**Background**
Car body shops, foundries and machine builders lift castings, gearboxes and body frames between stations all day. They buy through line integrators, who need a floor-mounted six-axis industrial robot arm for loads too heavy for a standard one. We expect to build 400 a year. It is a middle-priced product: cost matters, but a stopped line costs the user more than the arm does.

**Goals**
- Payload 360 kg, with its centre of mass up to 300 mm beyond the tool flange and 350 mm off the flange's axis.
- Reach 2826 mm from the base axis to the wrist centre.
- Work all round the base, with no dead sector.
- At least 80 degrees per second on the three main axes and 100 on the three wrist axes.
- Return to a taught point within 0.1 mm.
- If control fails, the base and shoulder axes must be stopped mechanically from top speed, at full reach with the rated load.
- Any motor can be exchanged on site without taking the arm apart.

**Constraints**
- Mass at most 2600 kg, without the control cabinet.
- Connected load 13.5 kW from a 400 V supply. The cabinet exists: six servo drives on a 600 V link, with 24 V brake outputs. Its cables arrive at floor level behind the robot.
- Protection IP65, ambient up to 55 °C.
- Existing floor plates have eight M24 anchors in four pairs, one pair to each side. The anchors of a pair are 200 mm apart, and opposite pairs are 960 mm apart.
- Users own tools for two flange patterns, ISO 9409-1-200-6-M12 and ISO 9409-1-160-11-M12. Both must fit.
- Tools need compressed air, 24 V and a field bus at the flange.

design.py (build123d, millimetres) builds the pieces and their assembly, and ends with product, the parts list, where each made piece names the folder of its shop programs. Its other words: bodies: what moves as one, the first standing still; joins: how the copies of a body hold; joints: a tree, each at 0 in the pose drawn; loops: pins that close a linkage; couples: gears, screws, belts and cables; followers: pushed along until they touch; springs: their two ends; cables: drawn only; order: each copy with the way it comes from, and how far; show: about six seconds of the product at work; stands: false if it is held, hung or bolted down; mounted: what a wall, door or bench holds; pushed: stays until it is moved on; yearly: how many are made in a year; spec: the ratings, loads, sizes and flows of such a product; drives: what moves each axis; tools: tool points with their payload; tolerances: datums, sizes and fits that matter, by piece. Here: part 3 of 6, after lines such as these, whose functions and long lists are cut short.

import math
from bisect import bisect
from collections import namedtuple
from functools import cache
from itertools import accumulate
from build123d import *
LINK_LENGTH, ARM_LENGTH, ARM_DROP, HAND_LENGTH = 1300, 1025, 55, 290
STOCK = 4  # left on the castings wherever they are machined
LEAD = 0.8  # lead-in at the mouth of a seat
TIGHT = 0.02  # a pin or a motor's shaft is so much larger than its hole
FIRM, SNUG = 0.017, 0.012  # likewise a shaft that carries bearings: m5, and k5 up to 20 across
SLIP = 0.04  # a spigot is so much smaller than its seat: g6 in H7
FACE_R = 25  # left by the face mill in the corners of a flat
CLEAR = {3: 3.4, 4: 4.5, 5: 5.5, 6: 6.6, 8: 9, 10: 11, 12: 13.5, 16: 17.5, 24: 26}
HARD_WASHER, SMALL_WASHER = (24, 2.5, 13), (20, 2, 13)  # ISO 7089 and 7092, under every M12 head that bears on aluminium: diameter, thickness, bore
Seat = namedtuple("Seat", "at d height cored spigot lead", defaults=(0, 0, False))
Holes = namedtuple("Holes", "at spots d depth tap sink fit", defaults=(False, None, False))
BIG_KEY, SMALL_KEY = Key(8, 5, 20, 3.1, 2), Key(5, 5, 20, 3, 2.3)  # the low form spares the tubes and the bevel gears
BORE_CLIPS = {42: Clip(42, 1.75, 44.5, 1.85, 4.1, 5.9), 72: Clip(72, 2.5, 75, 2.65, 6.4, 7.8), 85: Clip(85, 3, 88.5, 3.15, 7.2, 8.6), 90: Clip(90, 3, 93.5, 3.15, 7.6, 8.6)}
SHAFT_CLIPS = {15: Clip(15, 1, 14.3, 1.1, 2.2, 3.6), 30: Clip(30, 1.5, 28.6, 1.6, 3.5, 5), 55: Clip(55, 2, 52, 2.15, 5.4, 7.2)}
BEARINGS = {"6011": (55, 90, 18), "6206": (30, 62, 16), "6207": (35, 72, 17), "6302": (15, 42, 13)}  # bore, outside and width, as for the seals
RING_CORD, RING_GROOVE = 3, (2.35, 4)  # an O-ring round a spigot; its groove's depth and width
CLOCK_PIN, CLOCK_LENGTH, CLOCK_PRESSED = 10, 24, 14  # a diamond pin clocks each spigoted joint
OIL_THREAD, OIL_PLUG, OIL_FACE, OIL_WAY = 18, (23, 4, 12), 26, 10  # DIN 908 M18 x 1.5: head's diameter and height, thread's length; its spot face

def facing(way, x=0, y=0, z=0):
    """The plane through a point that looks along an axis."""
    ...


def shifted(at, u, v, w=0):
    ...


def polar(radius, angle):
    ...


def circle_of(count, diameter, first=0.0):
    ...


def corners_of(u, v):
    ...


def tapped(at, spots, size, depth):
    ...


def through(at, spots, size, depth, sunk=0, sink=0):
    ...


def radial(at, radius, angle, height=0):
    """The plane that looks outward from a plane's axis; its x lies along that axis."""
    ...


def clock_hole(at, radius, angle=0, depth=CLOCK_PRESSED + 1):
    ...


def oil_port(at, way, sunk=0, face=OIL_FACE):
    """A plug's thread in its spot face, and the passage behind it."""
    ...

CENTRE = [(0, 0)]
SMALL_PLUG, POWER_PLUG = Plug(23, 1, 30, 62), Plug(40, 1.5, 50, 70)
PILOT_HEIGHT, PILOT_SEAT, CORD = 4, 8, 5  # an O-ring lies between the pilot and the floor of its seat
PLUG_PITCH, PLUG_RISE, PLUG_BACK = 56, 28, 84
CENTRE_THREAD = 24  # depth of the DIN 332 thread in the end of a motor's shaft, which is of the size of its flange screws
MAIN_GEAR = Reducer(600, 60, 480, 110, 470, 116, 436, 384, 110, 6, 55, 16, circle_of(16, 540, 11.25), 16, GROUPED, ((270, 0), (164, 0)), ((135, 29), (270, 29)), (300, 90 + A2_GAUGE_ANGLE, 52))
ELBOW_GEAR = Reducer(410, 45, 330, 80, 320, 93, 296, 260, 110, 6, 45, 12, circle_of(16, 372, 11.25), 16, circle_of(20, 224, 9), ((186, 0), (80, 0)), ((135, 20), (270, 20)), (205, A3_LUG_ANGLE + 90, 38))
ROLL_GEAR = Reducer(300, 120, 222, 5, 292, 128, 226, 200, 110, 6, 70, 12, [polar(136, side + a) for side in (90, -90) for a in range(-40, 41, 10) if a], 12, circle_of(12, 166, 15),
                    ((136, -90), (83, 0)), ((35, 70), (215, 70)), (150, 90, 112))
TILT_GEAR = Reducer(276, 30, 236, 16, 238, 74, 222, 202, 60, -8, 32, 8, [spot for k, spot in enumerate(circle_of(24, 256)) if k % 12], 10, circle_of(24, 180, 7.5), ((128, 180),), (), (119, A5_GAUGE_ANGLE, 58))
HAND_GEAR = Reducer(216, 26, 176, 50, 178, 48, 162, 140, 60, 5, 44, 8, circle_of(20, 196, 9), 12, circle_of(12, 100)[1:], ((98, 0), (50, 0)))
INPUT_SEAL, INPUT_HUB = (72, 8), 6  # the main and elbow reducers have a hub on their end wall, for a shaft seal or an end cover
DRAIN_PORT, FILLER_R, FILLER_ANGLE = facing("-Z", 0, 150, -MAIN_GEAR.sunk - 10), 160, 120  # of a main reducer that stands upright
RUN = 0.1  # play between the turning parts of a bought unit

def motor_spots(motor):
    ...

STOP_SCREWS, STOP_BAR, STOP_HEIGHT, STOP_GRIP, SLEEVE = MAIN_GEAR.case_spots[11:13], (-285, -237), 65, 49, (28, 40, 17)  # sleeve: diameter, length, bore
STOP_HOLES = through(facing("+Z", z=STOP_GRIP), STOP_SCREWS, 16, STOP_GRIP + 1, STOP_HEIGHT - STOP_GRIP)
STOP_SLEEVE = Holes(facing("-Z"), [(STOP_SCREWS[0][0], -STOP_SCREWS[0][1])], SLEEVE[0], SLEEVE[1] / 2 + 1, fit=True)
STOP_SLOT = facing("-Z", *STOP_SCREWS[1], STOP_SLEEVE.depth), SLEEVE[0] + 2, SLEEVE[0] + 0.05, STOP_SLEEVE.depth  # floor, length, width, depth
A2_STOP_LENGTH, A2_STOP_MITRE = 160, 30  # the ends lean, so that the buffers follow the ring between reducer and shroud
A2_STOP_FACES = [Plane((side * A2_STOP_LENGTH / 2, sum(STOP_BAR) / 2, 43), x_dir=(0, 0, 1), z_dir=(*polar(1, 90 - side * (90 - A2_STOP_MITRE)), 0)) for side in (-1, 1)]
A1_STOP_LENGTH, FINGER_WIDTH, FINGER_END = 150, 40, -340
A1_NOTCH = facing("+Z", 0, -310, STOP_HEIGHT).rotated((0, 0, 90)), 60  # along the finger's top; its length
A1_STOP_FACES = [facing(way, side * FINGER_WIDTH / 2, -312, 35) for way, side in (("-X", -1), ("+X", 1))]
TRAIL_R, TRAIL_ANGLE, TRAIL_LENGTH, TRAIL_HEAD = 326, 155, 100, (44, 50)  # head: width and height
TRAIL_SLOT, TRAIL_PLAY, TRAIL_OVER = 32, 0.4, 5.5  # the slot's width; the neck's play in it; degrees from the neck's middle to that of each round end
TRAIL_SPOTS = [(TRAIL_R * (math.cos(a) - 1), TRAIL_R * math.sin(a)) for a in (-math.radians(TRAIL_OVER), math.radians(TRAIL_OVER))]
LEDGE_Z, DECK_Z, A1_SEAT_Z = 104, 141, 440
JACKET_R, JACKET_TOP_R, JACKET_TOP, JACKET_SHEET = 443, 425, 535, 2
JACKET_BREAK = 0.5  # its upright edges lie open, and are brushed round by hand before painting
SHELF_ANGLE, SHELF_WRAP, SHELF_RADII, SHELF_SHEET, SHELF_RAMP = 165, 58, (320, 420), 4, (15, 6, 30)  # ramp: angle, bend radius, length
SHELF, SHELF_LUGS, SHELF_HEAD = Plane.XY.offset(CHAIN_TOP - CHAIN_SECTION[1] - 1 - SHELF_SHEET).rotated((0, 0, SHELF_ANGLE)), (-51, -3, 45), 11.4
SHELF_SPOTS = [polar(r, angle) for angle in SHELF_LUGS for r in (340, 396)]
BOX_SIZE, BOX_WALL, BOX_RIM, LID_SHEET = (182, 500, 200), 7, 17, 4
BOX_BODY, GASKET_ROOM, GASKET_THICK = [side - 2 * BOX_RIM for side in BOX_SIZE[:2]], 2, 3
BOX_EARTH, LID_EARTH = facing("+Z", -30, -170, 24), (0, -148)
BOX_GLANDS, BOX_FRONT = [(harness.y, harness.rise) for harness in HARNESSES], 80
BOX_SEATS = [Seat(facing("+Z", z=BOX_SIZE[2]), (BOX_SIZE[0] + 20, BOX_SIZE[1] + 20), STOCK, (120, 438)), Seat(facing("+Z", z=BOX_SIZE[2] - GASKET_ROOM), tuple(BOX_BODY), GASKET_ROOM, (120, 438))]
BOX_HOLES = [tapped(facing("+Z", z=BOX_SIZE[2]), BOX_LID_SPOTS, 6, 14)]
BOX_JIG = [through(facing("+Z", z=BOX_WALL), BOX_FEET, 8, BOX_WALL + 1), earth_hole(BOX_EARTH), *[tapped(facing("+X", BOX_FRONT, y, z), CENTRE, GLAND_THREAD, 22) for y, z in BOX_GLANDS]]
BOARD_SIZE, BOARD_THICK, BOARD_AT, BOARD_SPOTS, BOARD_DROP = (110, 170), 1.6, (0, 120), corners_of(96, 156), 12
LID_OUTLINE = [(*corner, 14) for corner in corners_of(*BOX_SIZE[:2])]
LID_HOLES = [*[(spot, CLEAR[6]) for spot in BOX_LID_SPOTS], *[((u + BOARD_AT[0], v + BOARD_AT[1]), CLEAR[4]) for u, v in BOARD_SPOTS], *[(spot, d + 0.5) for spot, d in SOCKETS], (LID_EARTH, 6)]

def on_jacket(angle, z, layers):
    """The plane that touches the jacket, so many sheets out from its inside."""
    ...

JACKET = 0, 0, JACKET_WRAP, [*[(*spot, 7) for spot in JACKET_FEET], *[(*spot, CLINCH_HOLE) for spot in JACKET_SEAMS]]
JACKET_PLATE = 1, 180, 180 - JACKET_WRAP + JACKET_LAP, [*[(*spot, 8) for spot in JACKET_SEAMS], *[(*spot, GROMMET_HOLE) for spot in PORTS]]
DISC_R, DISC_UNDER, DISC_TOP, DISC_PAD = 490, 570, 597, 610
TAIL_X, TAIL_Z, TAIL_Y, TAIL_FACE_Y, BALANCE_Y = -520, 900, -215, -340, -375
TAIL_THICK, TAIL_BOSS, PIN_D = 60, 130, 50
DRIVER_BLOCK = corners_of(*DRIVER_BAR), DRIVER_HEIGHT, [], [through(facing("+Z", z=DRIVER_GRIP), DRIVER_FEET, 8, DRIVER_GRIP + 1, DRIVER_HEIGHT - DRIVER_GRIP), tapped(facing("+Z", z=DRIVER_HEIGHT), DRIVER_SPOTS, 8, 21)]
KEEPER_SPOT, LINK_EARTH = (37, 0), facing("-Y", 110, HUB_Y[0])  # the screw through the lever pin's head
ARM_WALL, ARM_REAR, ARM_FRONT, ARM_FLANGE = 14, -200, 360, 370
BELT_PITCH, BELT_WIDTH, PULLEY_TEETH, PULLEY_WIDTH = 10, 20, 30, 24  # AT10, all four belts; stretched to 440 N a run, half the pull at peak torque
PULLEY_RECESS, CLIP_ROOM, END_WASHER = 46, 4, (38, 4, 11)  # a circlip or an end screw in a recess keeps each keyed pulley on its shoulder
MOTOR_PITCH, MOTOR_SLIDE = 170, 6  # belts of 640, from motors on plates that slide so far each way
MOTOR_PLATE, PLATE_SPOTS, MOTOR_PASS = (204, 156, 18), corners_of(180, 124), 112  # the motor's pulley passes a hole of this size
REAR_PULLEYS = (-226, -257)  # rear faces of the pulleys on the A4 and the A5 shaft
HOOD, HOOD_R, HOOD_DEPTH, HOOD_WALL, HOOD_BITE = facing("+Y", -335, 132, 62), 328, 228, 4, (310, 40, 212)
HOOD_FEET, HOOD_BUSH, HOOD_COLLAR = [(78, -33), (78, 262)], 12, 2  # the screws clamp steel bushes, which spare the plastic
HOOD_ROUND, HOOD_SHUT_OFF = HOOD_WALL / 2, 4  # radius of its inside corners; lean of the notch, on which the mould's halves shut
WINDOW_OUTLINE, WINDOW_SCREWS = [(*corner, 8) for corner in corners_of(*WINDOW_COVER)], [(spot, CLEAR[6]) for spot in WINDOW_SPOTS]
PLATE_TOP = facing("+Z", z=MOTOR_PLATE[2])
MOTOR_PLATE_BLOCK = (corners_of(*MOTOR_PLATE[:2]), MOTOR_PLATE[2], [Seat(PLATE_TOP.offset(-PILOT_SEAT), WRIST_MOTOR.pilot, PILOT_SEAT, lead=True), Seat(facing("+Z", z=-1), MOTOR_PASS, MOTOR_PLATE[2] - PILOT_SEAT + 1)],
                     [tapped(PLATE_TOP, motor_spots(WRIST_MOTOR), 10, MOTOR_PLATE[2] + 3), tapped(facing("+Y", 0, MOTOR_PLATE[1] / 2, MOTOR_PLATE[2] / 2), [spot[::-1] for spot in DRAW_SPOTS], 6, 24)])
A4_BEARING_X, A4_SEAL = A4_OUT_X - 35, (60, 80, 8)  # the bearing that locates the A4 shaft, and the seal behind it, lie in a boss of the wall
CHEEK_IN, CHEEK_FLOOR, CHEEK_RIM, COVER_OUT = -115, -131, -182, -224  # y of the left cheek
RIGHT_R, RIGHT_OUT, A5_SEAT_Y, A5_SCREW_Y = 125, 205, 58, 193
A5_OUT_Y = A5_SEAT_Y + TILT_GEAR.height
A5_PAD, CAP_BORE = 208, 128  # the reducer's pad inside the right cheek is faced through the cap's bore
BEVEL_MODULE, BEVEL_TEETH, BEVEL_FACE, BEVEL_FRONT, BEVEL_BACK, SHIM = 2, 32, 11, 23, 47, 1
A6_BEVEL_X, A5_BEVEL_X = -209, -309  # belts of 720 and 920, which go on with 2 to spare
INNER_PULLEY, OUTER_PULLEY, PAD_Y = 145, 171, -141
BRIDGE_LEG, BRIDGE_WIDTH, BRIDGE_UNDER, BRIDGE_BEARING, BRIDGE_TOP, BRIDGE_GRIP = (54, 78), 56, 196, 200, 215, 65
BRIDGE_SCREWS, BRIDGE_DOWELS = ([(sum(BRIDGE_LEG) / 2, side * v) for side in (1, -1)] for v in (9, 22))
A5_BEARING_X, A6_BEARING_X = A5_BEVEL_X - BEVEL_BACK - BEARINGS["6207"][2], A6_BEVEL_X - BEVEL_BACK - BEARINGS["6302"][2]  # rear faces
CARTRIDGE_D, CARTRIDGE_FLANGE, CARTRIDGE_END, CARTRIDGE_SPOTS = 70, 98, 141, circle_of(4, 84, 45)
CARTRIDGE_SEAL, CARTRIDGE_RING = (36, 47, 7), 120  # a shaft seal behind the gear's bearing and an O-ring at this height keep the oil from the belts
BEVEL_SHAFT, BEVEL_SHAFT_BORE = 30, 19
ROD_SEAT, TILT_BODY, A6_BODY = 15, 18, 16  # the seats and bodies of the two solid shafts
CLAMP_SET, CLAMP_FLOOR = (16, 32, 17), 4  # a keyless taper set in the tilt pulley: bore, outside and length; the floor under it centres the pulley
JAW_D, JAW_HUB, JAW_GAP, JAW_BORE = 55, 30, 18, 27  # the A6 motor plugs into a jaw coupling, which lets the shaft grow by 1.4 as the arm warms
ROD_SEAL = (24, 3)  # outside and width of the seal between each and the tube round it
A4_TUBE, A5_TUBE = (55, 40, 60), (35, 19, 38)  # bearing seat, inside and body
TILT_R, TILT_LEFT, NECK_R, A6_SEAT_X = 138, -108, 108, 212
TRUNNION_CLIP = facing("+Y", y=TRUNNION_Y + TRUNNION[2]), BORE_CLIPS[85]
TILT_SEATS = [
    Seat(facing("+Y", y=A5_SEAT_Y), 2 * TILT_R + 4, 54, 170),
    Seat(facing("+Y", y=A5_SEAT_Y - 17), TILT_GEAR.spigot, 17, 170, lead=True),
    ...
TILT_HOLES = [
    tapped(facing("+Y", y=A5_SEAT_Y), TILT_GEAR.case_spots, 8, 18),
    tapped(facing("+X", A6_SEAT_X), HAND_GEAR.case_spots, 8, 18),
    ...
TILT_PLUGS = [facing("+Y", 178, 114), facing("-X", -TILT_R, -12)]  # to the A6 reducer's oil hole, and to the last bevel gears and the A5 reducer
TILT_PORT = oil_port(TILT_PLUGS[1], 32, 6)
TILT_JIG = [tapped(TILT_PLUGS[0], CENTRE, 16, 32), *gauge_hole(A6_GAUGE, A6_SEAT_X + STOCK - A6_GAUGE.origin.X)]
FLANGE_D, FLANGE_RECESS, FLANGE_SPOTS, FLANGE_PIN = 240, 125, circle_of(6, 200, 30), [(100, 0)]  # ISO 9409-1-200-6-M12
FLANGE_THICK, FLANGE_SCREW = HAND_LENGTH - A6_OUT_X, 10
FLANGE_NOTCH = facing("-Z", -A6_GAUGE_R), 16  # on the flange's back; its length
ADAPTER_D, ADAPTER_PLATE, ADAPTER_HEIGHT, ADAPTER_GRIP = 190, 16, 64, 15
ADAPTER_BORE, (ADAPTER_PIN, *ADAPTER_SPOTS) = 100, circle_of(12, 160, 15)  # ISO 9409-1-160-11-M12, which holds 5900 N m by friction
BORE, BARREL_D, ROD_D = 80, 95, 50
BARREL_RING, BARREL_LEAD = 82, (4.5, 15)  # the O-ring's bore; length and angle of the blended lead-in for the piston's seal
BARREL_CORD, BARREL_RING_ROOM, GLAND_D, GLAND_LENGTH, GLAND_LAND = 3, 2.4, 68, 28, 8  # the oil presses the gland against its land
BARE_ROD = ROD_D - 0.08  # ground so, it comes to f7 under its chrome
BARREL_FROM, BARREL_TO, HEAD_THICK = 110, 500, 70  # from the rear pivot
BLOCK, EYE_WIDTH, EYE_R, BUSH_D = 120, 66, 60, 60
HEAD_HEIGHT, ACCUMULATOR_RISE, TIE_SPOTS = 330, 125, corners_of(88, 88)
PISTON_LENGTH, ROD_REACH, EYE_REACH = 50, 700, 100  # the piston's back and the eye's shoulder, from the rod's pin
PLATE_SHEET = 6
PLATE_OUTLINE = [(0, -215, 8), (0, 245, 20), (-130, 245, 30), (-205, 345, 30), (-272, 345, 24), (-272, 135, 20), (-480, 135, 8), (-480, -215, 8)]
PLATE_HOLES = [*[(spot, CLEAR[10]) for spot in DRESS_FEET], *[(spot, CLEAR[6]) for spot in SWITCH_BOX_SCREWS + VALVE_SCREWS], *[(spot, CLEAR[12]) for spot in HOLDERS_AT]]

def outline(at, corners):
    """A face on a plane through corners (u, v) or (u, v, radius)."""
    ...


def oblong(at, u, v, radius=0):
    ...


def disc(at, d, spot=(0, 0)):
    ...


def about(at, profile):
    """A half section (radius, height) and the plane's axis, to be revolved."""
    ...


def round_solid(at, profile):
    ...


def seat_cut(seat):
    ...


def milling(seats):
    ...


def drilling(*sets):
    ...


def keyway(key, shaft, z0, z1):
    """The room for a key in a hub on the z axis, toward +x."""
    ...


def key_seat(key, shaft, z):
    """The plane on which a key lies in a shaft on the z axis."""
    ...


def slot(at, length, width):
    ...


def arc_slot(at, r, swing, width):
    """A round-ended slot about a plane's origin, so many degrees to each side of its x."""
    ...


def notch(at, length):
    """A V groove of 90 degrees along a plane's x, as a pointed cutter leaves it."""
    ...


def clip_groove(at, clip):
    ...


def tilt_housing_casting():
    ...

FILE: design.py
def make_tilt_housing():
    with BuildPart() as tilt:
        add(tilt_housing_casting())
        add(milling(TILT_SEATS), mode=Mode.SUBTRACT)
        add(clip_groove(*TRUNNION_CLIP), mode=Mode.SUBTRACT)
        add(drilling(*TILT_HOLES, *TILT_PORT, *TILT_JIG), mode=Mode.SUBTRACT)
    return tilt.part


# ---------------------------------------------------------------- covers
def rolled_shell(layer, middle, wrap, holes):
    with BuildPart() as shell:
        edge = [on_jacket(middle - wrap, z, layer + out).origin for z, out in ((LEDGE_Z, 0), (LEDGE_Z, 1), (JACKET_TOP, 1), (JACKET_TOP, 0))]
        revolve(Face(Wire.make_polygon(edge)), Axis.Z, 2 * wrap)
        fillet(shell.edges().filter_by(GeomType.LINE).sort_by(SortBy.LENGTH)[-4:], JACKET_BREAK)
        extrude([disc(on_jacket(angle, z, layer), d) for angle, z, d in holes], 2 * JACKET_SHEET, both=True, mode=Mode.SUBTRACT)
    return shell.part


def make_jacket():
    """With its screws out, it springs open and comes off forward, under the column."""
    return rolled_shell(*JACKET)


def make_jacket_plate():
    return rolled_shell(*JACKET_PLATE)


@cache
def connector_box_casting():
    u, v, height = BOX_SIZE
    with BuildPart() as box:
        extrude(oblong(Plane.XY.offset(height + STOCK), u, v, 14), -20 - STOCK, taper=1.5)
        extrude(oblong(Plane.XY.offset(height - 19), *BOX_BODY, 22), 19 - height, taper=1.5)
        extrude([disc(facing("+X", BOX_FRONT, y, z), 52) for y, z in BOX_GLANDS], -12)
        extrude(oblong(Plane.XY.offset(height + STOCK), *[side - 2 * BOX_WALL for side in BOX_BODY], FACE_R - BOX_WALL), BOX_WALL - height - STOCK, taper=1.5, mode=Mode.SUBTRACT)
        extrude(disc(BOX_EARTH, 16), -20, taper=-3)
    return box.part


def make_connector_box():
    with BuildPart() as box:
        add(connector_box_casting())
        add(milling(BOX_SEATS), mode=Mode.SUBTRACT)
        add(drilling(*BOX_HOLES, *BOX_JIG), mode=Mode.SUBTRACT)
    return box.part


def make_lid_gasket():
    with BuildPart() as gasket:
        extrude(oblong(Plane.XY, *BOX_BODY, FACE_R), GASKET_THICK)
        extrude(oblong(Plane.XY, *[side - 2 * BOX_WALL for side in BOX_BODY], FACE_R - BOX_WALL), GASKET_THICK, mode=Mode.SUBTRACT)
    return gasket.part


def sheet_part(thickness, corners, holes):
    with BuildPart() as sheet:
        extrude(outline(Plane.XY, corners), thickness, dir=(0, 0, 1))
        extrude([disc(Plane.XY, d, spot) for spot, d in holes], thickness, mode=Mode.SUBTRACT)
    return sheet.part


def make_box_lid():
    return sheet_part(LID_SHEET, LID_OUTLINE, LID_HOLES)


def make_window_cover():
    return sheet_part(LID_SHEET, WINDOW_OUTLINE, WINDOW_SCREWS)


def make_chain_shelf():
    """An arc of strip whose ends are bent down, so that the chain runs up onto it."""
    (inner, outer), (angle, radius, length) = SHELF_RADII, SHELF_RAMP
    with BuildPart() as shelf:
        strip = outline(facing("-Y"), [(inner, 0), (outer, 0), (outer, SHELF_SHEET), (inner, SHELF_SHEET)])
        end, bend = strip.rotate(Axis.Z, SHELF_WRAP), Axis((0, 0, -radius), (*polar(-1, SHELF_WRAP), 0))
        revolve(strip, Axis.Z, SHELF_WRAP)
        revolve(end, bend, angle)
        extrude(end.rotate(bend, angle), length, dir=Vector(polar(1, SHELF_WRAP + 90)).rotate(Axis((0, 0, 0), bend.direction), angle))
        mirror(about=Plane.XZ)
        with Locations(*[(*spot, SHELF_SHEET) for spot in SHELF_SPOTS]):
            CounterSinkHole(CLEAR[5] / 2, SHELF_HEAD / 2, counter_sink_angle=90)
    return shelf.part


def make_chain_driver():
    return milled_block(*DRIVER_BLOCK)


def make_resolver_board():
    with BuildPart() as board:
        with BuildSketch():
            Rectangle(*BOARD_SIZE)
            with Locations(*BOARD_SPOTS):
                Circle(4.3 / 2, mode=Mode.SUBTRACT)
        extrude(amount=BOARD_THICK)
    return board.part

def hood_dome(inset):
    """The hood's dome, from its rim on z = 0; inset by the wall for the inside."""
    r, h = HOOD_R - inset, HOOD_DEPTH - inset
    rim = Vector(r, 0, 20)
    edges = [Edge.make_line((0, 0, -inset), (r + 0.04 * (20 + inset), 0, -inset)), Edge.make_line((r + 0.04 * (20 + inset), 0, -inset), rim),
             Edge.make_bezier(rim, (r - 5, 0, 0.66 * h), (0.6 * r, 0, h), (0, 0, h)), Edge.make_line((0, 0, h), (0, 0, -inset))]
    return Solid.revolve(Face(Wire(edges)), 360, Axis.Z)


def hood_foot(spot, inset):
    """A hollow cone that reaches down from the dome to a screw."""
    return round_solid(facing("+Z", *spot), [(0, inset), (19 - inset, inset, HOOD_ROUND + HOOD_WALL - inset), (28 - inset, HOOD_DEPTH + 20), (0, HOOD_DEPTH + 20)])


def hood_skin(inset):
    """The dome with its feet blended in: its outside, or inset by the wall, the room under it."""
    with BuildPart() as skin:
        add(hood_dome(inset))
        add([hood_foot(spot, HOOD_WALL - inset) for spot in HOOD_FEET], mode=Mode.SUBTRACT)
        fillet(skin.edges(Select.NEW), HOOD_ROUND + HOOD_WALL - inset)
    return skin.part


def hood_bite():
    """The round notch for the elbow motor; it has its radius at the crown, and narrows toward the rim."""
    (x, y, r), lean = HOOD_BITE, math.tan(math.radians(HOOD_SHUT_OFF))
    return Solid.make_cone(r - (HOOD_DEPTH + 20) * lean, r + 20 * lean, HOOD_DEPTH + 40, Plane((x, y, -20)))


def hood_pins():
    """The holes for the bushes in the feet."""
    return [Solid.make_cylinder(HOOD_BUSH / 2 + 0.5, HOOD_WALL + 1, Plane((*spot, 0))) for spot in HOOD_FEET]


def make_hood():
    with BuildPart() as hood:
        add(hood_skin(0))
        add(hood_skin(HOOD_WALL), mode=Mode.SUBTRACT)
        add(hood_bite(), mode=Mode.SUBTRACT)
        add(hood_pins(), mode=Mode.SUBTRACT)
    return hood.part


def make_dress_plate():
    return sheet_part(PLATE_SHEET, PLATE_OUTLINE, PLATE_HOLES)


# ---------------------------------------------------------------- turned pieces
def bar(d, z0, z1, bore=0, edge=LEAD):
    """Half section of a plain bar or tube with broken edges."""
    r = d / 2
    return [(bore / 2, z0), (r - edge, z0), (r, z0 + edge), (r, z1 - edge), (r - edge, z1), (bore / 2, z1)]


def turned(profile, keys=(), holes=()):
    with BuildPart() as piece:
        revolve(*about(Plane.XY, profile))
        for key, d, z in keys:
            extrude(slot(key_seat(key, d, z), key.length, key.width), key.height, mode=Mode.SUBTRACT)
        if holes:
            add(drilling(*holes), mode=Mode.SUBTRACT)
    return piece.part


def shaft_profile(start, steps):
    """The outside of a stepped shaft: each step is a diameter and the height at which it ends; every outer edge has a lead-in."""
    profile, diameters = [], [0, *[d for d, _ in steps], 0]
    for before, (d, end), after in zip(diameters, steps, diameters[2:]):
        r, edge = d / 2, 0.5
        profile += [(r - edge, start), (r, start + edge)] if before < d else [(r, start)]
        profile += [(r, end - edge), (r - edge, end)] if after < d else [(r, end)]
        start = end
    return profile


def grooved(profile, d, z0, z1):
    """The half section with a groove down to a diameter, in the outside that runs past these heights."""
    k = next(k for k, (_, z) in enumerate(profile) if z > z0)
    r = profile[k][0]
    return [*profile[:k], (r, z0), (d / 2, z0), (d / 2, z1), (r, z1), *profile[k:]]


def bored(profile, *steps):
    """Closes a shaft's outside from its upper end down: each step is a bore and the height at which it ends."""
    heights = [profile[-1][1], *[z for _, z in steps]]
    return profile + [(d / 2, z) for (d, end), start in zip(steps, heights) for z in (start, end)]


def bevel_shaft_groove(end):
    clip = SHAFT_CLIPS[BEVEL_SHAFT]
    return clip.groove, end - CLIP_ROOM, end - CLIP_ROOM + clip.slot


def bevel_shaft_profile(end, *mouth):
    """Two seats with a collar between them, on which the seal runs, and the groove of the pulley's circlip."""
    seat = BEVEL_SHAFT + FIRM
    outside = shaft_profile(BEVEL_FRONT, [(seat, BEVEL_COLLAR[0]), (CARTRIDGE_SEAL[0], BEVEL_COLLAR[1]), (seat, end)])
    return bored(grooved(outside, *bevel_shaft_groove(end)), *mouth, (BEVEL_SHAFT_BORE, BEVEL_FRONT))


# Half sections (radius, height), keys (key, shaft, height) and holes of the turned pieces
BEVEL_COLLAR, BEVEL_KEY = (BEVEL_BACK + BEARINGS["6206"][2], CARTRIDGE_END - BEARINGS["6206"][2]), 35.5
SHORT_END, LONG_END = INNER_PULLEY + PULLEY_WIDTH, OUTER_PULLEY + PULLEY_WIDTH
SHORT_SHAFT = bevel_shaft_profile(SHORT_END, (ROD_SEAL[0], SHORT_END - ROD_SEAL[1])), [(BIG_KEY, BEVEL_SHAFT, BEVEL_KEY), (BIG_KEY, BEVEL_SHAFT, INNER_PULLEY + 9)]
LONG_SHAFT = bevel_shaft_profile(LONG_END), [(BIG_KEY, BEVEL_SHAFT, BEVEL_KEY), (BIG_KEY, BEVEL_SHAFT, OUTER_PULLEY + 9)]
TILT_SHOULDER, TILT_SOCKET, BRIDGE_SHOULDER = TILT_GEAR.sunk - A5_SEAT_Y, 52, BRIDGE_BEARING + BEARINGS["6302"][2]
TILT_STEPS = TILT_SHOULDER - TILT_SOCKET + 1, [(ROD_SEAT + SNUG, TILT_SHOULDER), (TILT_BODY, OUTER_PULLEY), (CLAMP_SET[0] - TIGHT, BRIDGE_BEARING - SHIM), (ROD_SEAT + SNUG, BRIDGE_SHOULDER + 3)]
TILT_GROOVE = SHAFT_CLIPS[15].groove, BRIDGE_SHOULDER, BRIDGE_SHOULDER + SHAFT_CLIPS[15].slot
TILT_SHAFT = bored(grooved(shaft_profile(*TILT_STEPS), *TILT_GROOVE), (0, TILT_STEPS[0])), [(SMALL_KEY, ROD_SEAT, TILT_SHOULDER - 32)]
# The three shafts in the arm, measured from the elbow. The ball bearing at its wrist end locates each; the rear end is free to grow
A5_APEX, A6_APEX, A4_SHOULDER = ARM_LENGTH + A5_BEVEL_X, ARM_LENGTH + A6_BEVEL_X, ARM_LENGTH + A4_BEARING_X
ROLL_SOCKET, NEEDLE, NEEDLE_SEAL = 50, (A5_TUBE[0], 42, 20), (A5_TUBE[0], 42, 4)
A4_START, A4_END = REAR_PULLEYS[0] - 5, A4_SHOULDER + BEARINGS["6011"][2] + ROLL_SOCKET
A4_STEPS, NEEDLE_END = (A4_START, [(A4_TUBE[0] + FIRM, ARM_REAR + BEARINGS["6011"][2]), (A4_TUBE[2], A4_SHOULDER), (A4_TUBE[0] + FIRM, A4_END)]), A4_START + NEEDLE_SEAL[2] + NEEDLE[2]
A4_GROOVE, A5_GROOVE = ((clip.groove, x - clip.slot, x) for clip, x in zip((SHAFT_CLIPS[55], SHAFT_CLIPS[30]), REAR_PULLEYS))
A4_SHAFT = (bored(grooved(shaft_profile(*A4_STEPS), *A4_GROOVE), (A4_TUBE[1], NEEDLE_END), (NEEDLE[1], A4_START)), [(BIG_KEY, A4_TUBE[0], REAR_PULLEYS[0] + 13), (BIG_KEY, A4_TUBE[0], A4_END - 16)])
A5_START, A5_END, STEADY, STEADY_DEPTH = REAR_PULLEYS[1] - 4, A5_APEX - BEVEL_FRONT, (A6_BODY, 20, 20), 90  # a bush so deep in each end keeps the A6 shaft from whirling
A5_STEPS = A5_START, [(BEVEL_SHAFT + FIRM, REAR_PULLEYS[1] + PULLEY_WIDTH), (A5_TUBE[0], NEEDLE_END + 4), (A5_TUBE[2], ARM_LENGTH + A5_BEARING_X), (A5_TUBE[0] + FIRM, A5_APEX - BEVEL_BACK), (BEVEL_SHAFT + FIRM, A5_END)]
A5_SHAFT = (bored(grooved(shaft_profile(*A5_STEPS), *A5_GROOVE), (STEADY[1], A5_END - STEADY_DEPTH), (A5_TUBE[1], A5_START + STEADY_DEPTH), (STEADY[1], A5_START + ROD_SEAL[1]), (ROD_SEAL[0], A5_START)),
            [(BIG_KEY, BEVEL_SHAFT, REAR_PULLEYS[1] + 12), (BIG_KEY, BEVEL_SHAFT, A5_APEX - BEVEL_KEY)])
MOTOR_SHOULDER = 5  # so far before its flange, a motor's shaft stops its hub
HUB_PROUD = 0.2  # a pulley's hub stands so far beyond the motor's shaft, so that the end screw clamps it
A6_START, A6_SHOULDER, A6_END, A6_SEAT_R = A5_START - 4 - JAW_HUB, ARM_LENGTH + A6_BEARING_X - SHIM, A6_APEX - BEVEL_FRONT, (ROD_SEAT + SNUG) / 2
A6_LINE = ([(A6_SEAT_R - 0.3, A6_START), (A6_SEAT_R, A6_START + 0.3), (A6_SEAT_R, A5_START - 4), (A6_BODY / 2, A5_START - 1), (A6_BODY / 2, A6_SHOULDER), (A6_SEAT_R, A6_SHOULDER),  # a shim widens this shoulder for the bearing
            (A6_SEAT_R, A6_END - 0.3), (A6_SEAT_R - 0.3, A6_END), (0, A6_END), (0, A6_START)], [(SMALL_KEY, ROD_SEAT, A6_APEX - BEVEL_KEY)])
PULLEY_BOSS = INNER_PULLEY - CARTRIDGE_END
PULLEY_SPACER = bar(38, CARTRIDGE_END, OUTER_PULLEY - PULLEY_BOSS, BEVEL_SHAFT + 0.2, 0.5)
CARTRIDGE_FIT, CARTRIDGE_FROM, CARTRIDGE_TO, SEAL_FLOOR = CARTRIDGE_D - 0.02, BEVEL_BACK + 1, CARTRIDGE_END - 3, BEVEL_COLLAR[0] + 2 + CARTRIDGE_SEAL[2]
CARTRIDGE_GROOVE = CARTRIDGE_D - 2 * RING_GROOVE[0], CARTRIDGE_RING, CARTRIDGE_RING + RING_GROOVE[1]
CARTRIDGE = bored(grooved(shaft_profile(CARTRIDGE_FROM, [(CARTRIDGE_FIT, -CHEEK_FLOOR), (CARTRIDGE_FLANGE, CARTRIDGE_TO)]), *CARTRIDGE_GROOVE), (BEARINGS["6206"][1], BEVEL_COLLAR[1]), (55, BEVEL_COLLAR[1] - 2),
                  (42, SEAL_FLOOR), (CARTRIDGE_SEAL[1], BEVEL_COLLAR[0] + 2), (55, BEVEL_COLLAR[0]), (BEARINGS["6206"][1], CARTRIDGE_FROM))
CARTRIDGE_HOLES = [through(facing("+Z", z=CARTRIDGE_TO), CARTRIDGE_SPOTS, 6, 8)]
CAP_SEAT = RIGHT_OUT - 4
TILT_CAP = bored(shaft_profile(A5_OUT_Y - 6, [(TILT_GEAR.pilot, CAP_SEAT - 16), (CAP_BORE + 0.08, CAP_SEAT), (138, CAP_SEAT + 7)])[:-2] + [(69, CAP_SEAT + 7), (66, CAP_SEAT + 10)], (0, A5_OUT_Y - 6))
TOOL_FLANGE = [(0, 5), (HAND_GEAR.pilot / 2, 5), (HAND_GEAR.pilot / 2, LEAD), (HAND_GEAR.pilot / 2 + LEAD, 0), *bar(FLANGE_D, 0, FLANGE_THICK)[1:5],
               (FLANGE_RECESS / 2 + LEAD, FLANGE_THICK), (FLANGE_RECESS / 2, FLANGE_THICK - LEAD), (FLANGE_RECESS / 2, FLANGE_THICK - 8), (FLANGE_RECESS / 2 - 2, FLANGE_THICK - 8), (FLANGE_RECESS / 2 - 2, FLANGE_SCREW), (0, FLANGE_SCREW)]
FLANGE_HOLES = [through(facing("+Z", z=FLANGE_SCREW), HAND_GEAR.spots, 12, FLANGE_SCREW + 1), tapped(facing("+Z", z=FLANGE_THICK), FLANGE_SPOTS, 12, 21), Holes(facing("+Z", z=FLANGE_THICK), FLANGE_PIN, 12, 14, fit=True),
                clock_hole(facing("-Z"), *HAND_GEAR.pins[1], FLANGE_SCREW + 3)]
ADAPTER = [(ADAPTER_BORE / 2, -6), (FLANGE_RECESS / 2 - 0.02 - LEAD, -6), (FLANGE_RECESS / 2 - 0.02, LEAD - 6), (FLANGE_RECESS / 2 - 0.02, 0), *bar(FLANGE_D, 0, ADAPTER_PLATE)[1:5], (ADAPTER_D / 2, ADAPTER_PLATE), (ADAPTER_D / 2, ADAPTER_HEIGHT - 3), (ADAPTER_D / 2 - 3, ADAPTER_HEIGHT), (ADAPTER_BORE / 2 + LEAD, ADAPTER_HEIGHT), (ADAPTER_BORE / 2, ADAPTER_HEIGHT - LEAD)]
ADAPTER_HOLES = [through(facing("+Z", z=ADAPTER_GRIP), FLANGE_SPOTS, 12, ADAPTER_GRIP + 1, ADAPTER_HEIGHT - ADAPTER_GRIP, HARD_WASHER[0] + 1), Holes(facing("-Z"), FLANGE_PIN, 12, 11, fit=True),
                 tapped(facing("+Z", z=ADAPTER_HEIGHT), ADAPTER_SPOTS, 12, 28), Holes(facing("+Z", z=ADAPTER_HEIGHT), [ADAPTER_PIN], 12, 16, fit=True)]
BARREL_ENDS, BARREL_MOUTH = (BARREL_FROM - 8, BARREL_TO + 8), BORE + 2 * BARREL_LEAD[0] * math.tan(math.radians(BARREL_LEAD[1]))
BARREL = [*bar(BARREL_D, *BARREL_ENDS, BARREL_MOUTH), (BORE / 2, BARREL_ENDS[1] - BARREL_LEAD[0]), (BORE / 2, BARREL_ENDS[0] + BARREL_LEAD[0])]
ROD_THREAD, ROD_END = 36, 45  # M36 x 2 at both ends, locked with thread lock; the relief at the piston's shoulder holds an O-ring


def rod_end(z, way):
    r, relief = ROD_THREAD / 2, z + way * (ROD_END - 5)
    return [(0, z), (r - 1.5, z), (r, z + way * 1.5), (r, relief), (r - 2, relief), (r - 2, z + way * ROD_END), (BARE_ROD / 2 - 1, z + way * ROD_END), (BARE_ROD / 2, z + way * (ROD_END + 3))]


PISTON_FRONT = PISTON_LENGTH - ROD_REACH
PISTON_ROD = rod_end(PISTON_FRONT - ROD_END, 1) + rod_end(ROD_END - EYE_REACH, -1)[::-1]
PISTON_SEAL = (-ROD_REACH + 20, 10, 70)  # from, width and diameter of its groove
PISTON_R, RING_SEAT = BORE / 2 - 0.05, (37, 5)
PISTON = [(ROD_THREAD / 2, -ROD_REACH), (PISTON_R - LEAD, -ROD_REACH), (PISTON_R, LEAD - ROD_REACH), (PISTON_R, PISTON_SEAL[0]), (PISTON_SEAL[2] / 2, PISTON_SEAL[0]), (PISTON_SEAL[2] / 2, sum(PISTON_SEAL[:2])), (PISTON_R, sum(PISTON_SEAL[:2])),
          (PISTON_R, PISTON_FRONT - LEAD), (PISTON_R - LEAD, PISTON_FRONT), (RING_SEAT[0] / 2 + LEAD, PISTON_FRONT), (RING_SEAT[0] / 2, PISTON_FRONT - LEAD), (RING_SEAT[0] / 2, PISTON_FRONT - RING_SEAT[1]), (ROD_THREAD / 2, PISTON_FRONT - RING_SEAT[1])]
PIN_PRESS, PIN_SLIDE, TAIL_PIN_OUT = PIN_D + 0.05, PIN_D - 0.03, TAIL_FACE_Y - BALANCE_Y + EYE_WIDTH / 2 + 2
TAIL_PIN = [*bar(PIN_SLIDE, -TAIL_PIN_OUT, 0)[:3], (PIN_SLIDE / 2, 0), (PIN_PRESS / 2, 0), (PIN_PRESS / 2, TAIL_BOSS), (36, TAIL_BOSS), (36, TAIL_BOSS + 9), (35, TAIL_BOSS + 10), (0, TAIL_BOSS + 10)]
TAIL_PIN_HOLES = [tapped(facing("-Z", z=-TAIL_PIN_OUT), CENTRE, 16, 24)]
PIN_HEAD = 6
LEVER_PIN_BAR = [*bar(PIN_SLIDE, -144, 0)[:3], (PIN_SLIDE / 2, 0), (48, 0), (48, PIN_HEAD - 1), (47, PIN_HEAD), (0, PIN_HEAD)]
LEVER_PIN_HOLES = [through(facing("+Z", z=PIN_HEAD), [KEEPER_SPOT], 8, PIN_HEAD + 1), tapped(facing("+Z", z=PIN_HEAD), CENTRE, 16, 24)]  # the thread takes a puller
TRAIL_NECK = DISC_TOP - DISC_UNDER + 1  # milled to suit the cast disc
TRAIL_OUTLINES = [arc_slot(facing("+Z", -TRAIL_R), TRAIL_R, TRAIL_OVER, TRAIL_SLOT - TRAIL_PLAY), slot(Plane.XY.offset(-TRAIL_NECK).rotated((0, 0, 90)), TRAIL_LENGTH, TRAIL_HEAD[0])]  # neck and head
TRAIL_HOLES = tapped(Plane.XY, TRAIL_SPOTS, 16, 24)
A2_STOP_ENDS = [A2_STOP_LENGTH / 2 + (sum(STOP_BAR) / 2 - y) * math.tan(math.radians(A2_STOP_MITRE)) for y in STOP_BAR]
A2_STOP = ([(side * A2_STOP_ENDS[k], STOP_BAR[k]) for side, k in ((-1, 0), (1, 0), (1, 1), (-1, 1))], STOP_HEIGHT, [], [STOP_HOLES, STOP_SLEEVE, *[tapped(at, CENTRE, 8, 12) for at in A2_STOP_FACES]])
FINGER_SIDE = (A1_STOP_LENGTH - FINGER_WIDTH) / 2
A1_STOP = ([(side * A1_STOP_LENGTH / 2, y) for side, y in zip((-1, 1, 1, -1), sorted((FINGER_END, STOP_BAR[1]) * 2))], STOP_HEIGHT,
           [Seat(facing("-Y", side * (FINGER_WIDTH + FINGER_SIDE + 20) / 2, STOP_BAR[0], STOP_HEIGHT / 2), (FINGER_SIDE + 20, STOP_HEIGHT + 10), STOP_BAR[0] - FINGER_END) for side in (-1, 1)],
           [STOP_HOLES, STOP_SLEEVE, *[tapped(at, CENTRE, 10, 18) for at in A1_STOP_FACES]])
# The foot and the eye lie across their pins, the head across the rod. A block is its outline, thickness, seats and holes
FOOT_END = facing("+X", BARREL_FROM, 0, BLOCK / 2)
FOOT_SEATS = [*[Seat(facing(way, z=(BLOCK + side * EYE_WIDTH) / 2), 2 * EYE_R - 16, STOCK, BUSH_D - 8) for way, side in (("+Z", 1), ("-Z", -1))],
              Seat(facing("+Z", z=(BLOCK - EYE_WIDTH) / 2 - 1), BUSH_D, EYE_WIDTH + 1, BUSH_D - 12, lead=True), Seat(FOOT_END, (BLOCK + 10, BLOCK + 10), STOCK + 2), Seat(FOOT_END.offset(-8), BARREL_D, 8, lead=True)]
FOOT_HOLES, FOOT_VENT = tapped(FOOT_END, TIE_SPOTS, 12, 24), facing("-Y", BARREL_FROM - 17, -BLOCK / 2, BLOCK / 2)
FOOT_JIG = [Holes(FOOT_END.offset(-8), CENTRE, 8, 12), tapped(FOOT_VENT, CENTRE, 10, 11), Holes(FOOT_VENT, CENTRE, 5, BLOCK / 2)]  # the room behind the piston breathes here
GLAND_FROM, GALLERY_Z, PORT_SUNK = HEAD_THICK - GLAND_LAND - GLAND_LENGTH, 25, 1.5
# The four ports are DIN 3852-1 M18 x 1.5, each with a spot face that is cut in one holding with its thread
ACCUMULATOR_PORTS = [oil_port(facing("-Z", side * ACCUMULATOR_RISE, 0, PORT_SUNK), GALLERY_Z, PORT_SUNK, 36) for side in (1, -1)]
END_PORTS = [oil_port(facing(way, side * (HEAD_HEIGHT / 2 - PORT_SUNK), 0, GALLERY_Z), HEAD_HEIGHT / 2 - 30, PORT_SUNK, 30) for way, side in (("+X", 1), ("-X", -1))]
HEAD_BLOCK = (corners_of(HEAD_HEIGHT, BLOCK), HEAD_THICK,
              [Seat(facing("-Z", z=8), BARREL_D, 8, lead=True), Seat(facing("-Z", z=8 + BARREL_RING_ROOM), BARREL_RING + 2 * BARREL_CORD, BARREL_RING_ROOM), Seat(facing("-Z", z=GLAND_FROM), BORE - 2, GLAND_FROM - 8 - BARREL_RING_ROOM),
               Seat(facing("-Z", z=HEAD_THICK - GLAND_LAND), GLAND_D, GLAND_LENGTH, lead=True), Seat(facing("+Z", z=HEAD_THICK - GLAND_LAND - 1), ROD_D + 1, GLAND_LAND + 1)],
              [through(facing("+Z", z=HEAD_THICK), TIE_SPOTS, 12, HEAD_THICK + 1), *[holes for port in ACCUMULATOR_PORTS + END_PORTS for holes in port]])
EYE_END = facing("-X", -EYE_REACH, 0, EYE_WIDTH / 2)
EYE_BLOCK = ([(EYE_R - 5, 5 - EYE_R, EYE_R - 6), (EYE_R - 5, EYE_R - 5, EYE_R - 6), (-30, EYE_R - 5, 40), (-EYE_REACH, 33), (-EYE_REACH, -33), (-30, 5 - EYE_R, 40)], EYE_WIDTH,
             [Seat(facing("+Z", z=-1), BUSH_D, EYE_WIDTH + 1, lead=True)], [tapped(EYE_END, CENTRE, ROD_THREAD, ROD_END + 3)])
BRIDGE_FOOT, BRIDGE_REACH = -PAD_Y, BRIDGE_WIDTH / 2
BRIDGE_SEATS = [Seat(facing("-Z", (BRIDGE_LEG[0] - BRIDGE_REACH - 10) / 2, 0, BRIDGE_UNDER), (BRIDGE_LEG[0] + BRIDGE_REACH + 10, BRIDGE_WIDTH + 10), BRIDGE_UNDER - BRIDGE_FOOT),
                Seat(facing("-Z", z=BRIDGE_SHOULDER), BEARINGS["6302"][1], BRIDGE_SHOULDER - BRIDGE_UNDER, lead=True), Seat(facing("+Z", z=BRIDGE_SHOULDER - 1), 36, BRIDGE_TOP - BRIDGE_SHOULDER + 1)]
BRIDGE_HOLES = [through(facing("+Z", z=BRIDGE_FOOT + BRIDGE_GRIP), BRIDGE_SCREWS, 8, BRIDGE_GRIP + 1, BRIDGE_TOP - BRIDGE_FOOT - BRIDGE_GRIP), Holes(facing("-Z", z=BRIDGE_FOOT), BRIDGE_DOWELS, 6, 11, fit=True)]
BRIDGE_CLIP = facing("-Z", z=BRIDGE_BEARING), BORE_CLIPS[42]
PLATE_SLOTS = [shifted(PLATE_TOP, *spot).rotated((0, 0, 90)) for spot in PLATE_SPOTS], CLEAR[10] + 2 * MOTOR_SLIDE, CLEAR[10]  # places, length and width


def make_short_bevel_shaft():
    return turned(*SHORT_SHAFT)


def make_long_bevel_shaft():
    return turned(*LONG_SHAFT)


def make_tilt_shaft():
    return turned(*TILT_SHAFT)


def make_a4_shaft():
    return turned(*A4_SHAFT)


def make_a5_shaft():
    return turned(*A5_SHAFT)


def make_a6_shaft():
    return turned(*A6_LINE)


def make_pulley_spacer():
    return turned(PULLEY_SPACER)


def make_cartridge():
    return turned(CARTRIDGE, holes=CARTRIDGE_HOLES)


def make_tilt_cap():
    return turned(TILT_CAP)


def make_tool_flange():
    with BuildPart() as flange:
        add(turned(TOOL_FLANGE, holes=FLANGE_HOLES))
        add(notch(*FLANGE_NOTCH), mode=Mode.SUBTRACT)
    return flange.part


def make_tool_adapter():
    return turned(ADAPTER, holes=ADAPTER_HOLES)


def make_motor_plate():
    places, length, width = PLATE_SLOTS
    with BuildPart() as plate:
        add(milled_block(*MOTOR_PLATE_BLOCK))
        extrude([slot(at, length, width) for at in places], -MOTOR_PLATE[2], mode=Mode.SUBTRACT)
    return plate.part


def make_pulley_bridge():
    with BuildPart() as bridge:
        extrude(oblong(facing("+Z", (BRIDGE_LEG[1] - BRIDGE_REACH) / 2, 0, BRIDGE_FOOT), BRIDGE_LEG[1] + BRIDGE_REACH, BRIDGE_WIDTH), BRIDGE_TOP - BRIDGE_FOOT)
        add(milling(BRIDGE_SEATS), mode=Mode.SUBTRACT)
        add(clip_groove(*BRIDGE_CLIP), mode=Mode.SUBTRACT)
        add(drilling(*BRIDGE_HOLES), mode=Mode.SUBTRACT)
    return bridge.part


# ---------------------------------------------------------------- counterbalance
def make_barrel():
    return turned(BARREL)


def make_piston_rod():
    return turned(PISTON_ROD)


def make_piston():
    return turned(PISTON)


def make_tail_pin():
    return turned(TAIL_PIN, holes=TAIL_PIN_HOLES)


def make_lever_pin():
    return turned(LEVER_PIN_BAR, holes=LEVER_PIN_HOLES)


def bellows(length):
    folds = [(ROD_D / 2 + (18 if k % 2 else 5), 10 + (length - 20) * k / 36) for k in range(37)]
    return turned([(ROD_D / 2 + 1, 0), (ROD_D / 2 + 5, 0), *folds, (ROD_D / 2 + 5, length), (ROD_D / 2 + 1, length), *[(r - 2, z) for r, z in folds[::-1]]])


def milled_block(corners, thick, seats, holes):
    with BuildPart() as block:
        extrude(outline(Plane.XY, corners), thick, dir=(0, 0, 1))
        add(milling(seats), mode=Mode.SUBTRACT)
        for group in holes:
            add(drilling(group), mode=Mode.SUBTRACT)
    return block.part


@cache
def cylinder_foot_casting():
    middle, r = Plane.XY.offset(BLOCK / 2), EYE_R - 4
    with BuildPart() as foot:
        extrude(outline(middle, [(-r, -r, r - 1), (BARREL_FROM, -r), (BARREL_FROM, r), (-r, r, r - 1)]), EYE_WIDTH / 2 - 3, both=True, taper=2)
        extrude(disc(middle, 2 * r - 14), EYE_WIDTH / 2 + 3, both=True, taper=2)
        extrude(oblong(shifted(middle, BARREL_FROM - 14, 0), 28 + 2 * (STOCK + 1), BLOCK, 6), BLOCK / 2, both=True, taper=1.5)
        extrude(disc(middle, BUSH_D - 12), BLOCK / 2, both=True, taper=-2, mode=Mode.SUBTRACT)
    return foot.part


def make_cylinder_foot():
    with BuildPart() as foot:
        add(cylinder_foot_casting())
        add(milling(FOOT_SEATS), mode=Mode.SUBTRACT)
        for group in (FOOT_HOLES, *FOOT_JIG):
            add(drilling(group), mode=Mode.SUBTRACT)
    return foot.part


def make_cylinder_head():
    return milled_block(*HEAD_BLOCK)


def make_rod_eye():
    return milled_block(*EYE_BLOCK)


# ---------------------------------------------------------------- end stops
def make_a1_stop():
    with BuildPart() as block:
        add(milled_block(*A1_STOP))
        extrude(slot(*STOP_SLOT[:3]), STOP_SLOT[3], mode=Mode.SUBTRACT)
        add(notch(*A1_NOTCH), mode=Mode.SUBTRACT)
    return block.part


def make_a2_stop():
    with BuildPart() as block:
        add(milled_block(*A2_STOP))
        extrude(slot(*STOP_SLOT[:3]), STOP_SLOT[3], mode=Mode.SUBTRACT)
    return block.part


def make_trailing_slider():
    with BuildPart() as slider:
        extrude(TRAIL_OUTLINES[0], TRAIL_NECK, dir=(0, 0, -1))
        extrude(TRAIL_OUTLINES[1], TRAIL_HEAD[1], dir=(0, 0, -1))
        add(drilling(TRAIL_HOLES), mode=Mode.SUBTRACT)
    return slider.part


def crumple_buffer(d, length, wall, thread, stud, sleeved=False):
    """A corrugated steel tube between a foot and a cap."""
    r, folds = d / 2, round(length / 14)
    wave = [(r - 3 * (k % 2), 6 + (length - 12) * k / (2 * folds)) for k in range(2 * folds + 1)]
    with BuildPart() as buffer:
        add(studded(bar(d, 0, length)[1:] if sleeved else [(r, 0), *wave, (r, length), (0, length)], thread, stud))
        revolve(*about(Plane.XY, [(0, 6), *[(u - wall, z) for u, z in wave], (0, length - 6)]), mode=Mode.SUBTRACT)
    return buffer.part


# ---------------------------------------------------------------- bought: motors
def motor_parts(m):
    """Heights inside a motor, whose flange lies on z = 0 and whose shaft points to -z: stack, brake, resolver."""
    stack = m.flange + 36
    return stack, stack + m.stack + 38, m.length - 26


def motor_sockets(m):
    """Where the plugs for power and resolver seat, and their sizes."""
    return [(facing("-Z", m.square / 2 + PLUG_RISE, side * PLUG_PITCH / 2, m.length - PLUG_BACK), plug) for side, plug in ((1, m.power), (-1, SMALL_PLUG))]


def motor_case(m):
    _, brake, resolver = motor_parts(m)
    corner = m.circle / 2 * math.sqrt(0.5) - m.screw
    with BuildPart() as case:
        extrude(oblong(Plane.XY, m.square, m.square, 10), m.flange)
        extrude(oblong(Plane.XY.offset(m.flange), m.square - 6, m.square - 6), m.length - m.flange - 62)
        extrude(oblong(Plane.XY.offset(m.length - 62), m.square, m.square), 46)  # brake housing, and the end cover beyond a seam
        extrude(oblong(Plane.XY.offset(m.length - 16), m.square - 3, m.square - 3), 1.5)
        extrude(oblong(Plane.XY.offset(m.length - 14.5), m.square, m.square), 14.5, taper=6)
        for spot in corners_of(2 * corner - 22, m.square - 26):
            add(cap_screw(6, 1).moved(Pos(*spot, m.length - 2)))
        with Locations(*[(u, v, m.flange) for u, v in corners_of(2 * corner + 60, 2 * corner + 60)]):
            Box(60, 60, m.length, align=(Align.CENTER, Align.CENTER, Align.MIN), mode=Mode.SUBTRACT)
        extrude(disc(Plane.XY, m.pilot - 0.01), -PILOT_HEIGHT)  # j6
        revolve(*about(Plane.XY.offset(m.length), [(0, 0), (48, 0), (46, 7), (17, 7), (16, 18), (0, 18)]))  # resolver cover and release plug
        for at, plug in motor_sockets(m):  # angled sockets
            extrude(oblong(facing("+X", m.square / 2 - 4, at.origin.Y, m.length - 36), plug.thread + 12, 40, 6), PLUG_RISE + plug.thread / 2 + 8)
            extrude(disc(at, plug.thread), 54 - PLUG_BACK)
        r, shaft = m.square / 2 - 22, m.shaft / 2 + 2 + RUN / 2
        revolve(*about(Plane.XY, [(0, -5), (shaft, -5), (shaft, m.flange), (r, m.flange), (r, brake - 18), (shaft, brake - 18), (shaft, brake), (r - 8, brake), (r - 8, resolver - 4), (26, resolver - 4), (26, m.length - 4), (0, m.length - 4)]), mode=Mode.SUBTRACT)
        add(drilling(through(facing("+Z", z=m.flange), motor_spots(m), m.screw, m.flange + 1)), mode=Mode.SUBTRACT)
    return case.part


def motor_stator(m):
    stack, r, bore = motor_parts(m)[0], m.square / 2 - 22, m.rotor / 2 + 1
    ends = lambda z, way: [(r, z), (r - 3, z), (r - 3, z + way * 16, 4), (bore + 2, z + way * 16, 4), (bore + 2, z), (bore, z)]
    return turned(ends(stack, -1)[::-1] + ends(stack + m.stack, 1))


def motor_rotor(m):
    (stack, _, resolver), r, key = motor_parts(m), (m.shaft + TIGHT) / 2, m.key
    with BuildPart() as rotor:
        revolve(*about(Plane.XY, [(0, -m.shaft_length), (r - 1, -m.shaft_length), (r, 1 - m.shaft_length), (r, -MOTOR_SHOULDER), (r + 2, -MOTOR_SHOULDER), (r + 2, stack), (m.rotor / 2, stack), (m.rotor / 2, stack + m.stack), (r + 2, stack + m.stack), (r + 2, resolver - 6), (8, resolver - 6), (8, m.length - 6), (0, m.length - 6)]))
        extrude(slot(key_seat(key, m.shaft, m.key_at), key.length, key.width), key.height)
        extrude(disc(Plane.XY.offset(-m.shaft_length), m.screw), CENTRE_THREAD, mode=Mode.SUBTRACT)
    return rotor.part


def motor_brake(m):
    _, brake, resolver = motor_parts(m)
    return turned(bar(m.square - 60, brake, resolver - 10, m.shaft + 4 + 2 * RUN))


def motor_resolver(m):
    return turned(bar(52, motor_parts(m)[2] - 2, m.length - 4, 16 + 2 * RUN))


def servo_plug(plug):
    r, thread = plug.d / 2, plug.thread / 2
    return turned([(0, 0), (thread, 0), (thread, -14), (r, -14), (r, 14), (r - 2, 16), (r - 2, plug.length - 14), (r - 5, plug.length - 10), (r - 5, plug.length), (0, plug.length)])


def o_ring(bore, cord):
    with BuildPart() as ring:
        Torus((bore + cord) / 2, cord / 2)
    return ring.part

# ---------------------------------------------------------------- bought: reducers
def reducer_levels(g):
    """Top of the end wall, the two discs' underside and top, the case's rim."""
    floor, rim = 7 - g.sunk, g.height - 4
    top = g.height - 2.2 * g.screw - 4
    return floor, floor + 0.3 * (top - floor), top, rim


def rim_ports(g):
    """Where the oil plugs seat, each in a spot face."""
    return [radial(Plane.XY, g.flange / 2 - 5, angle, z) for angle, z in g.ports]


def reducer_threads(g):
    """From, to and size of the threads in the carrier and in the case."""
    threads = [((u, v, g.height), (u, v, g.height - 2.2 * g.screw), g.screw) for u, v in g.spots]
    ports = [(at.origin, at.offset(-OIL_PLUG[2] - 3).origin, OIL_THREAD) for at in rim_ports(g) + [DRAIN_PORT] * (g is MAIN_GEAR)]
    return threads, ports + [((u, v, 0), (u, v, 30), g.case_screw) for u, v in g.case_spots if g is ROLL_GEAR]


def reducer_case(g):
    floor, _, _, rim = reducer_levels(g)
    r, spigot = g.flange / 2, (g.spigot - SLIP) / 2
    grooves = [p for z in (12, 25, 38) for p in ((r, z), (r - 5, z + 1), (r - 5, z + 6), (r, z + 7))] if g is MAIN_GEAR else []
    grooves += [(r, 42), (r - 2, 43), (r - 2, 49), (r, 50)] if g is ROLL_GEAR else []
    with BuildPart() as case:
        revolve(*about(Plane.XY, [(g.bore / 2 + RUN, -g.sunk), (spigot - 1, -g.sunk), (spigot, 1 - g.sunk), (spigot, 0), (r - 1, 0), (r, 1), *grooves, (r, g.thick - 1), (r - 1, g.thick), (g.body / 2, g.thick),
                                  (g.body / 2, rim), (g.ring / 2, rim), (g.ring / 2, floor), (g.bore / 2 + RUN, floor)]))
        if g in (MAIN_GEAR, ELBOW_GEAR):
            end = facing("-Z", z=-g.sunk)
            extrude(disc(end, INPUT_SEAL[0] + 20), INPUT_HUB)
            extrude(disc(end.offset(INPUT_HUB), INPUT_SEAL[0]), -INPUT_SEAL[1] - 1, mode=Mode.SUBTRACT)
        if g is MAIN_GEAR:
            extrude(disc(DRAIN_PORT, 34), -12)
            add(drilling(*oil_port(DRAIN_PORT, 20), Holes(Plane.XY.offset(g.thick), STOP_SCREWS, SLEEVE[0], SLEEVE[1] / 2)), mode=Mode.SUBTRACT)
        if g is TILT_GEAR:  # it shares its oil with the tilt housing
            add(drilling(Holes(facing("-Z", z=-g.sunk), circle_of(4, 150), OIL_WAY, 8)), mode=Mode.SUBTRACT)
        if g is HAND_GEAR:  # under the plug in the tilt housing
            add(drilling(Holes(radial(Plane.XY, spigot, 0, TILT_PLUGS[0].origin.X - A6_SEAT_X), CENTRE, OIL_WAY, 9)), mode=Mode.SUBTRACT)
        add(drilling(*[holes for at in rim_ports(g) for holes in oil_port(at, r - g.ring / 2, 5)], clock_hole(facing("-Z"), g.pins[0][0], -g.pins[0][1], CLOCK_PRESSED)), mode=Mode.SUBTRACT)
        if g.notch:
            add(notch(radial(Plane.XY, *g.notch), 8), mode=Mode.SUBTRACT)
        if g is ROLL_GEAR:
            for spot in g.case_spots:
                extrude(disc(Plane.XY, g.case_screw, spot), 30, mode=Mode.SUBTRACT)
        else:
            add(drilling(through(facing("+Z", z=g.thick), g.case_spots, g.case_screw, g.thick + 1)), mode=Mode.SUBTRACT)
    return case.part


def reducer_posts(g):
    """Diameter of the circle of the three posts and three cranks, and their own diameters."""
    room = (g.carrier - g.bore) / 2
    return (g.carrier + g.bore) / 2, 0.62 * room, 0.36 * room


def reducer_carrier(g):
    (floor, low, top, _), (circle, post, crank) = reducer_levels(g), reducer_posts(g)
    with BuildPart() as carrier:
        extrude(disc(Plane.XY.offset(floor + 1), g.carrier), low - floor - 1)
        extrude(disc(Plane.XY.offset(top), g.carrier), g.height - top)
        for d, first in ((post, 60), (crank, 0)):
            for spot in circle_of(3, circle, first):
                extrude(disc(Plane.XY.offset(low), d, spot), top - low)
        extrude(disc(Plane.XY.offset(g.height), g.pilot - math.copysign(SLIP, g.rise)), g.rise, mode=Mode.ADD if g.rise > 0 else Mode.SUBTRACT)
        Cylinder(g.bore / 2 + RUN, 500, mode=Mode.SUBTRACT)
        for spot in g.spots:
            extrude(disc(Plane.XY.offset(g.height), g.screw, spot), -2.2 * g.screw, mode=Mode.SUBTRACT)
        for pin in g.pins[1:]:
            add(drilling(clock_hole(Plane.XY.offset(g.height), *pin, CLOCK_PRESSED)), mode=Mode.SUBTRACT)
        if g is MAIN_GEAR:  # under A1's filler; the link arm covers it on A2
            extrude(disc(Plane.XY.offset(top), OIL_WAY + 2, polar(FILLER_R, FILLER_ANGLE)), g.height - top, mode=Mode.SUBTRACT)
    return carrier.part


def reducer_disc(g):
    (_, low, top, _), (circle, post, crank) = reducer_levels(g), reducer_posts(g)
    lobes, wave = 19, g.ring / 120
    rim = [polar(g.ring / 2 - 0.5 - wave * (1 - (-1) ** k), 180 * k / lobes) for k in range(2 * lobes)]
    with BuildPart() as cycloid:
        edges = [Edge.make_three_point_arc(rim[k - 1], rim[k], rim[(k + 1) % len(rim)]) for k in range(0, len(rim), 2)]
        extrude(Face(Wire(edges)), (top - low) / 2 - 1, dir=(0, 0, 1))
        for d, spots in ((post + 4 * wave, circle_of(3, circle, 60)), (crank, circle_of(3, circle)), (g.bore + 4 * wave, CENTRE)):
            for spot in spots:
                extrude(disc(Plane.XY, d, spot), top - low, mode=Mode.SUBTRACT)
    return cycloid.part


def bearing_height(g):
    floor, low, top, rim = reducer_levels(g)
    return min(low - floor - 1, rim - top - 6)


def reducer_bearing(g):
    return turned(bar(g.ring, 0, bearing_height(g), g.carrier + RUN, 0.5))


def reducer_seal(g):
    outer, lip = g.ring / 2 + 0.45, g.carrier / 2 - 0.4  # drawn into the bore and the shaft that it presses on
    return turned([(outer, 0), (outer, 5), (lip + 1.6, 5), (lip, 1.4), (lip + 1.2, 0.2), (lip + 2.8, 0.2), (lip + 3.6, 3), (outer - 2.5, 3), (outer - 2.5, 0)])


def reducer_input(g, length, shaft, depth, key, hollow=0, hub=0, neck=()):
    """The input gear, with its keyed socket at z = 0. Beyond a hub, a neck (from, to) lets the wrist's shafts pass; the pinion is slim enough to be drawn out over them."""
    near, far = bar(hub or g.bore, 0, length, hollow)[:3], bar(g.bore, 0, length, hollow)[3:]
    waist = [(hub / 2, neck[0]), (shaft / 2, neck[0] + 7), (shaft / 2, neck[1] - 7), (g.bore / 2, neck[1])] if neck else []
    with BuildPart() as gear:
        revolve(*about(Plane.XY, near + waist + far))
        add(seat_cut(Seat(facing("-Z", z=depth), shaft, depth, lead=True)), mode=Mode.SUBTRACT)
        add(keyway(key, shaft, -1, depth), mode=Mode.SUBTRACT)
    return gear.part


# ---------------------------------------------------------------- bought: gears, belts, bearings, fasteners
def bevel_gear(bore, key, hub, gap_at=0.5):
    """Straight mitre gear; the cone's apex is the origin, the keyway lies on +x and a gap so many pitches from it."""
    pitch_r, m = BEVEL_MODULE * BEVEL_TEETH / 2, BEVEL_MODULE
    cone, lean = pitch_r * math.sqrt(2), math.sqrt(0.5)
    small = (cone - BEVEL_FACE) / cone
    at = lambda rise, size=1: ((pitch_r + rise * lean) * size, (pitch_r - rise * lean) * size)
    flank = [(-1.2 * m, 0.40 * m), (0, math.pi * m / 4 + 0.12), (1.3 * m, math.pi * m / 4 + 0.72 * m)]  # half a gap's width at three depths
    gap = lambda size: Wire.make_polygon([(at(rise, size)[0], side * half * size, at(rise, size)[1]) for side in (1, -1) for rise, half in flank[::side]])
    cutter = Solid.make_loft([gap(small - 0.1), gap(1.1)], ruled=True)
    with BuildPart() as gear:
        revolve(*about(Plane.XY, [(bore / 2, at(-1.6 * m, small)[1]), at(-1.6 * m, small), at(m, small), at(m), at(-2.4 * m), (hub / 2, at(-2.4 * m)[1]), (hub / 2, BEVEL_BACK - SHIM), (bore / 2, BEVEL_BACK - SHIM)]))
        add([cutter.rotate(Axis.Z, 360 * (k + gap_at) / BEVEL_TEETH) for k in range(BEVEL_TEETH)], mode=Mode.SUBTRACT)
        add(keyway(key, bore, 0, BEVEL_BACK + 1), mode=Mode.SUBTRACT)
    return gear.part
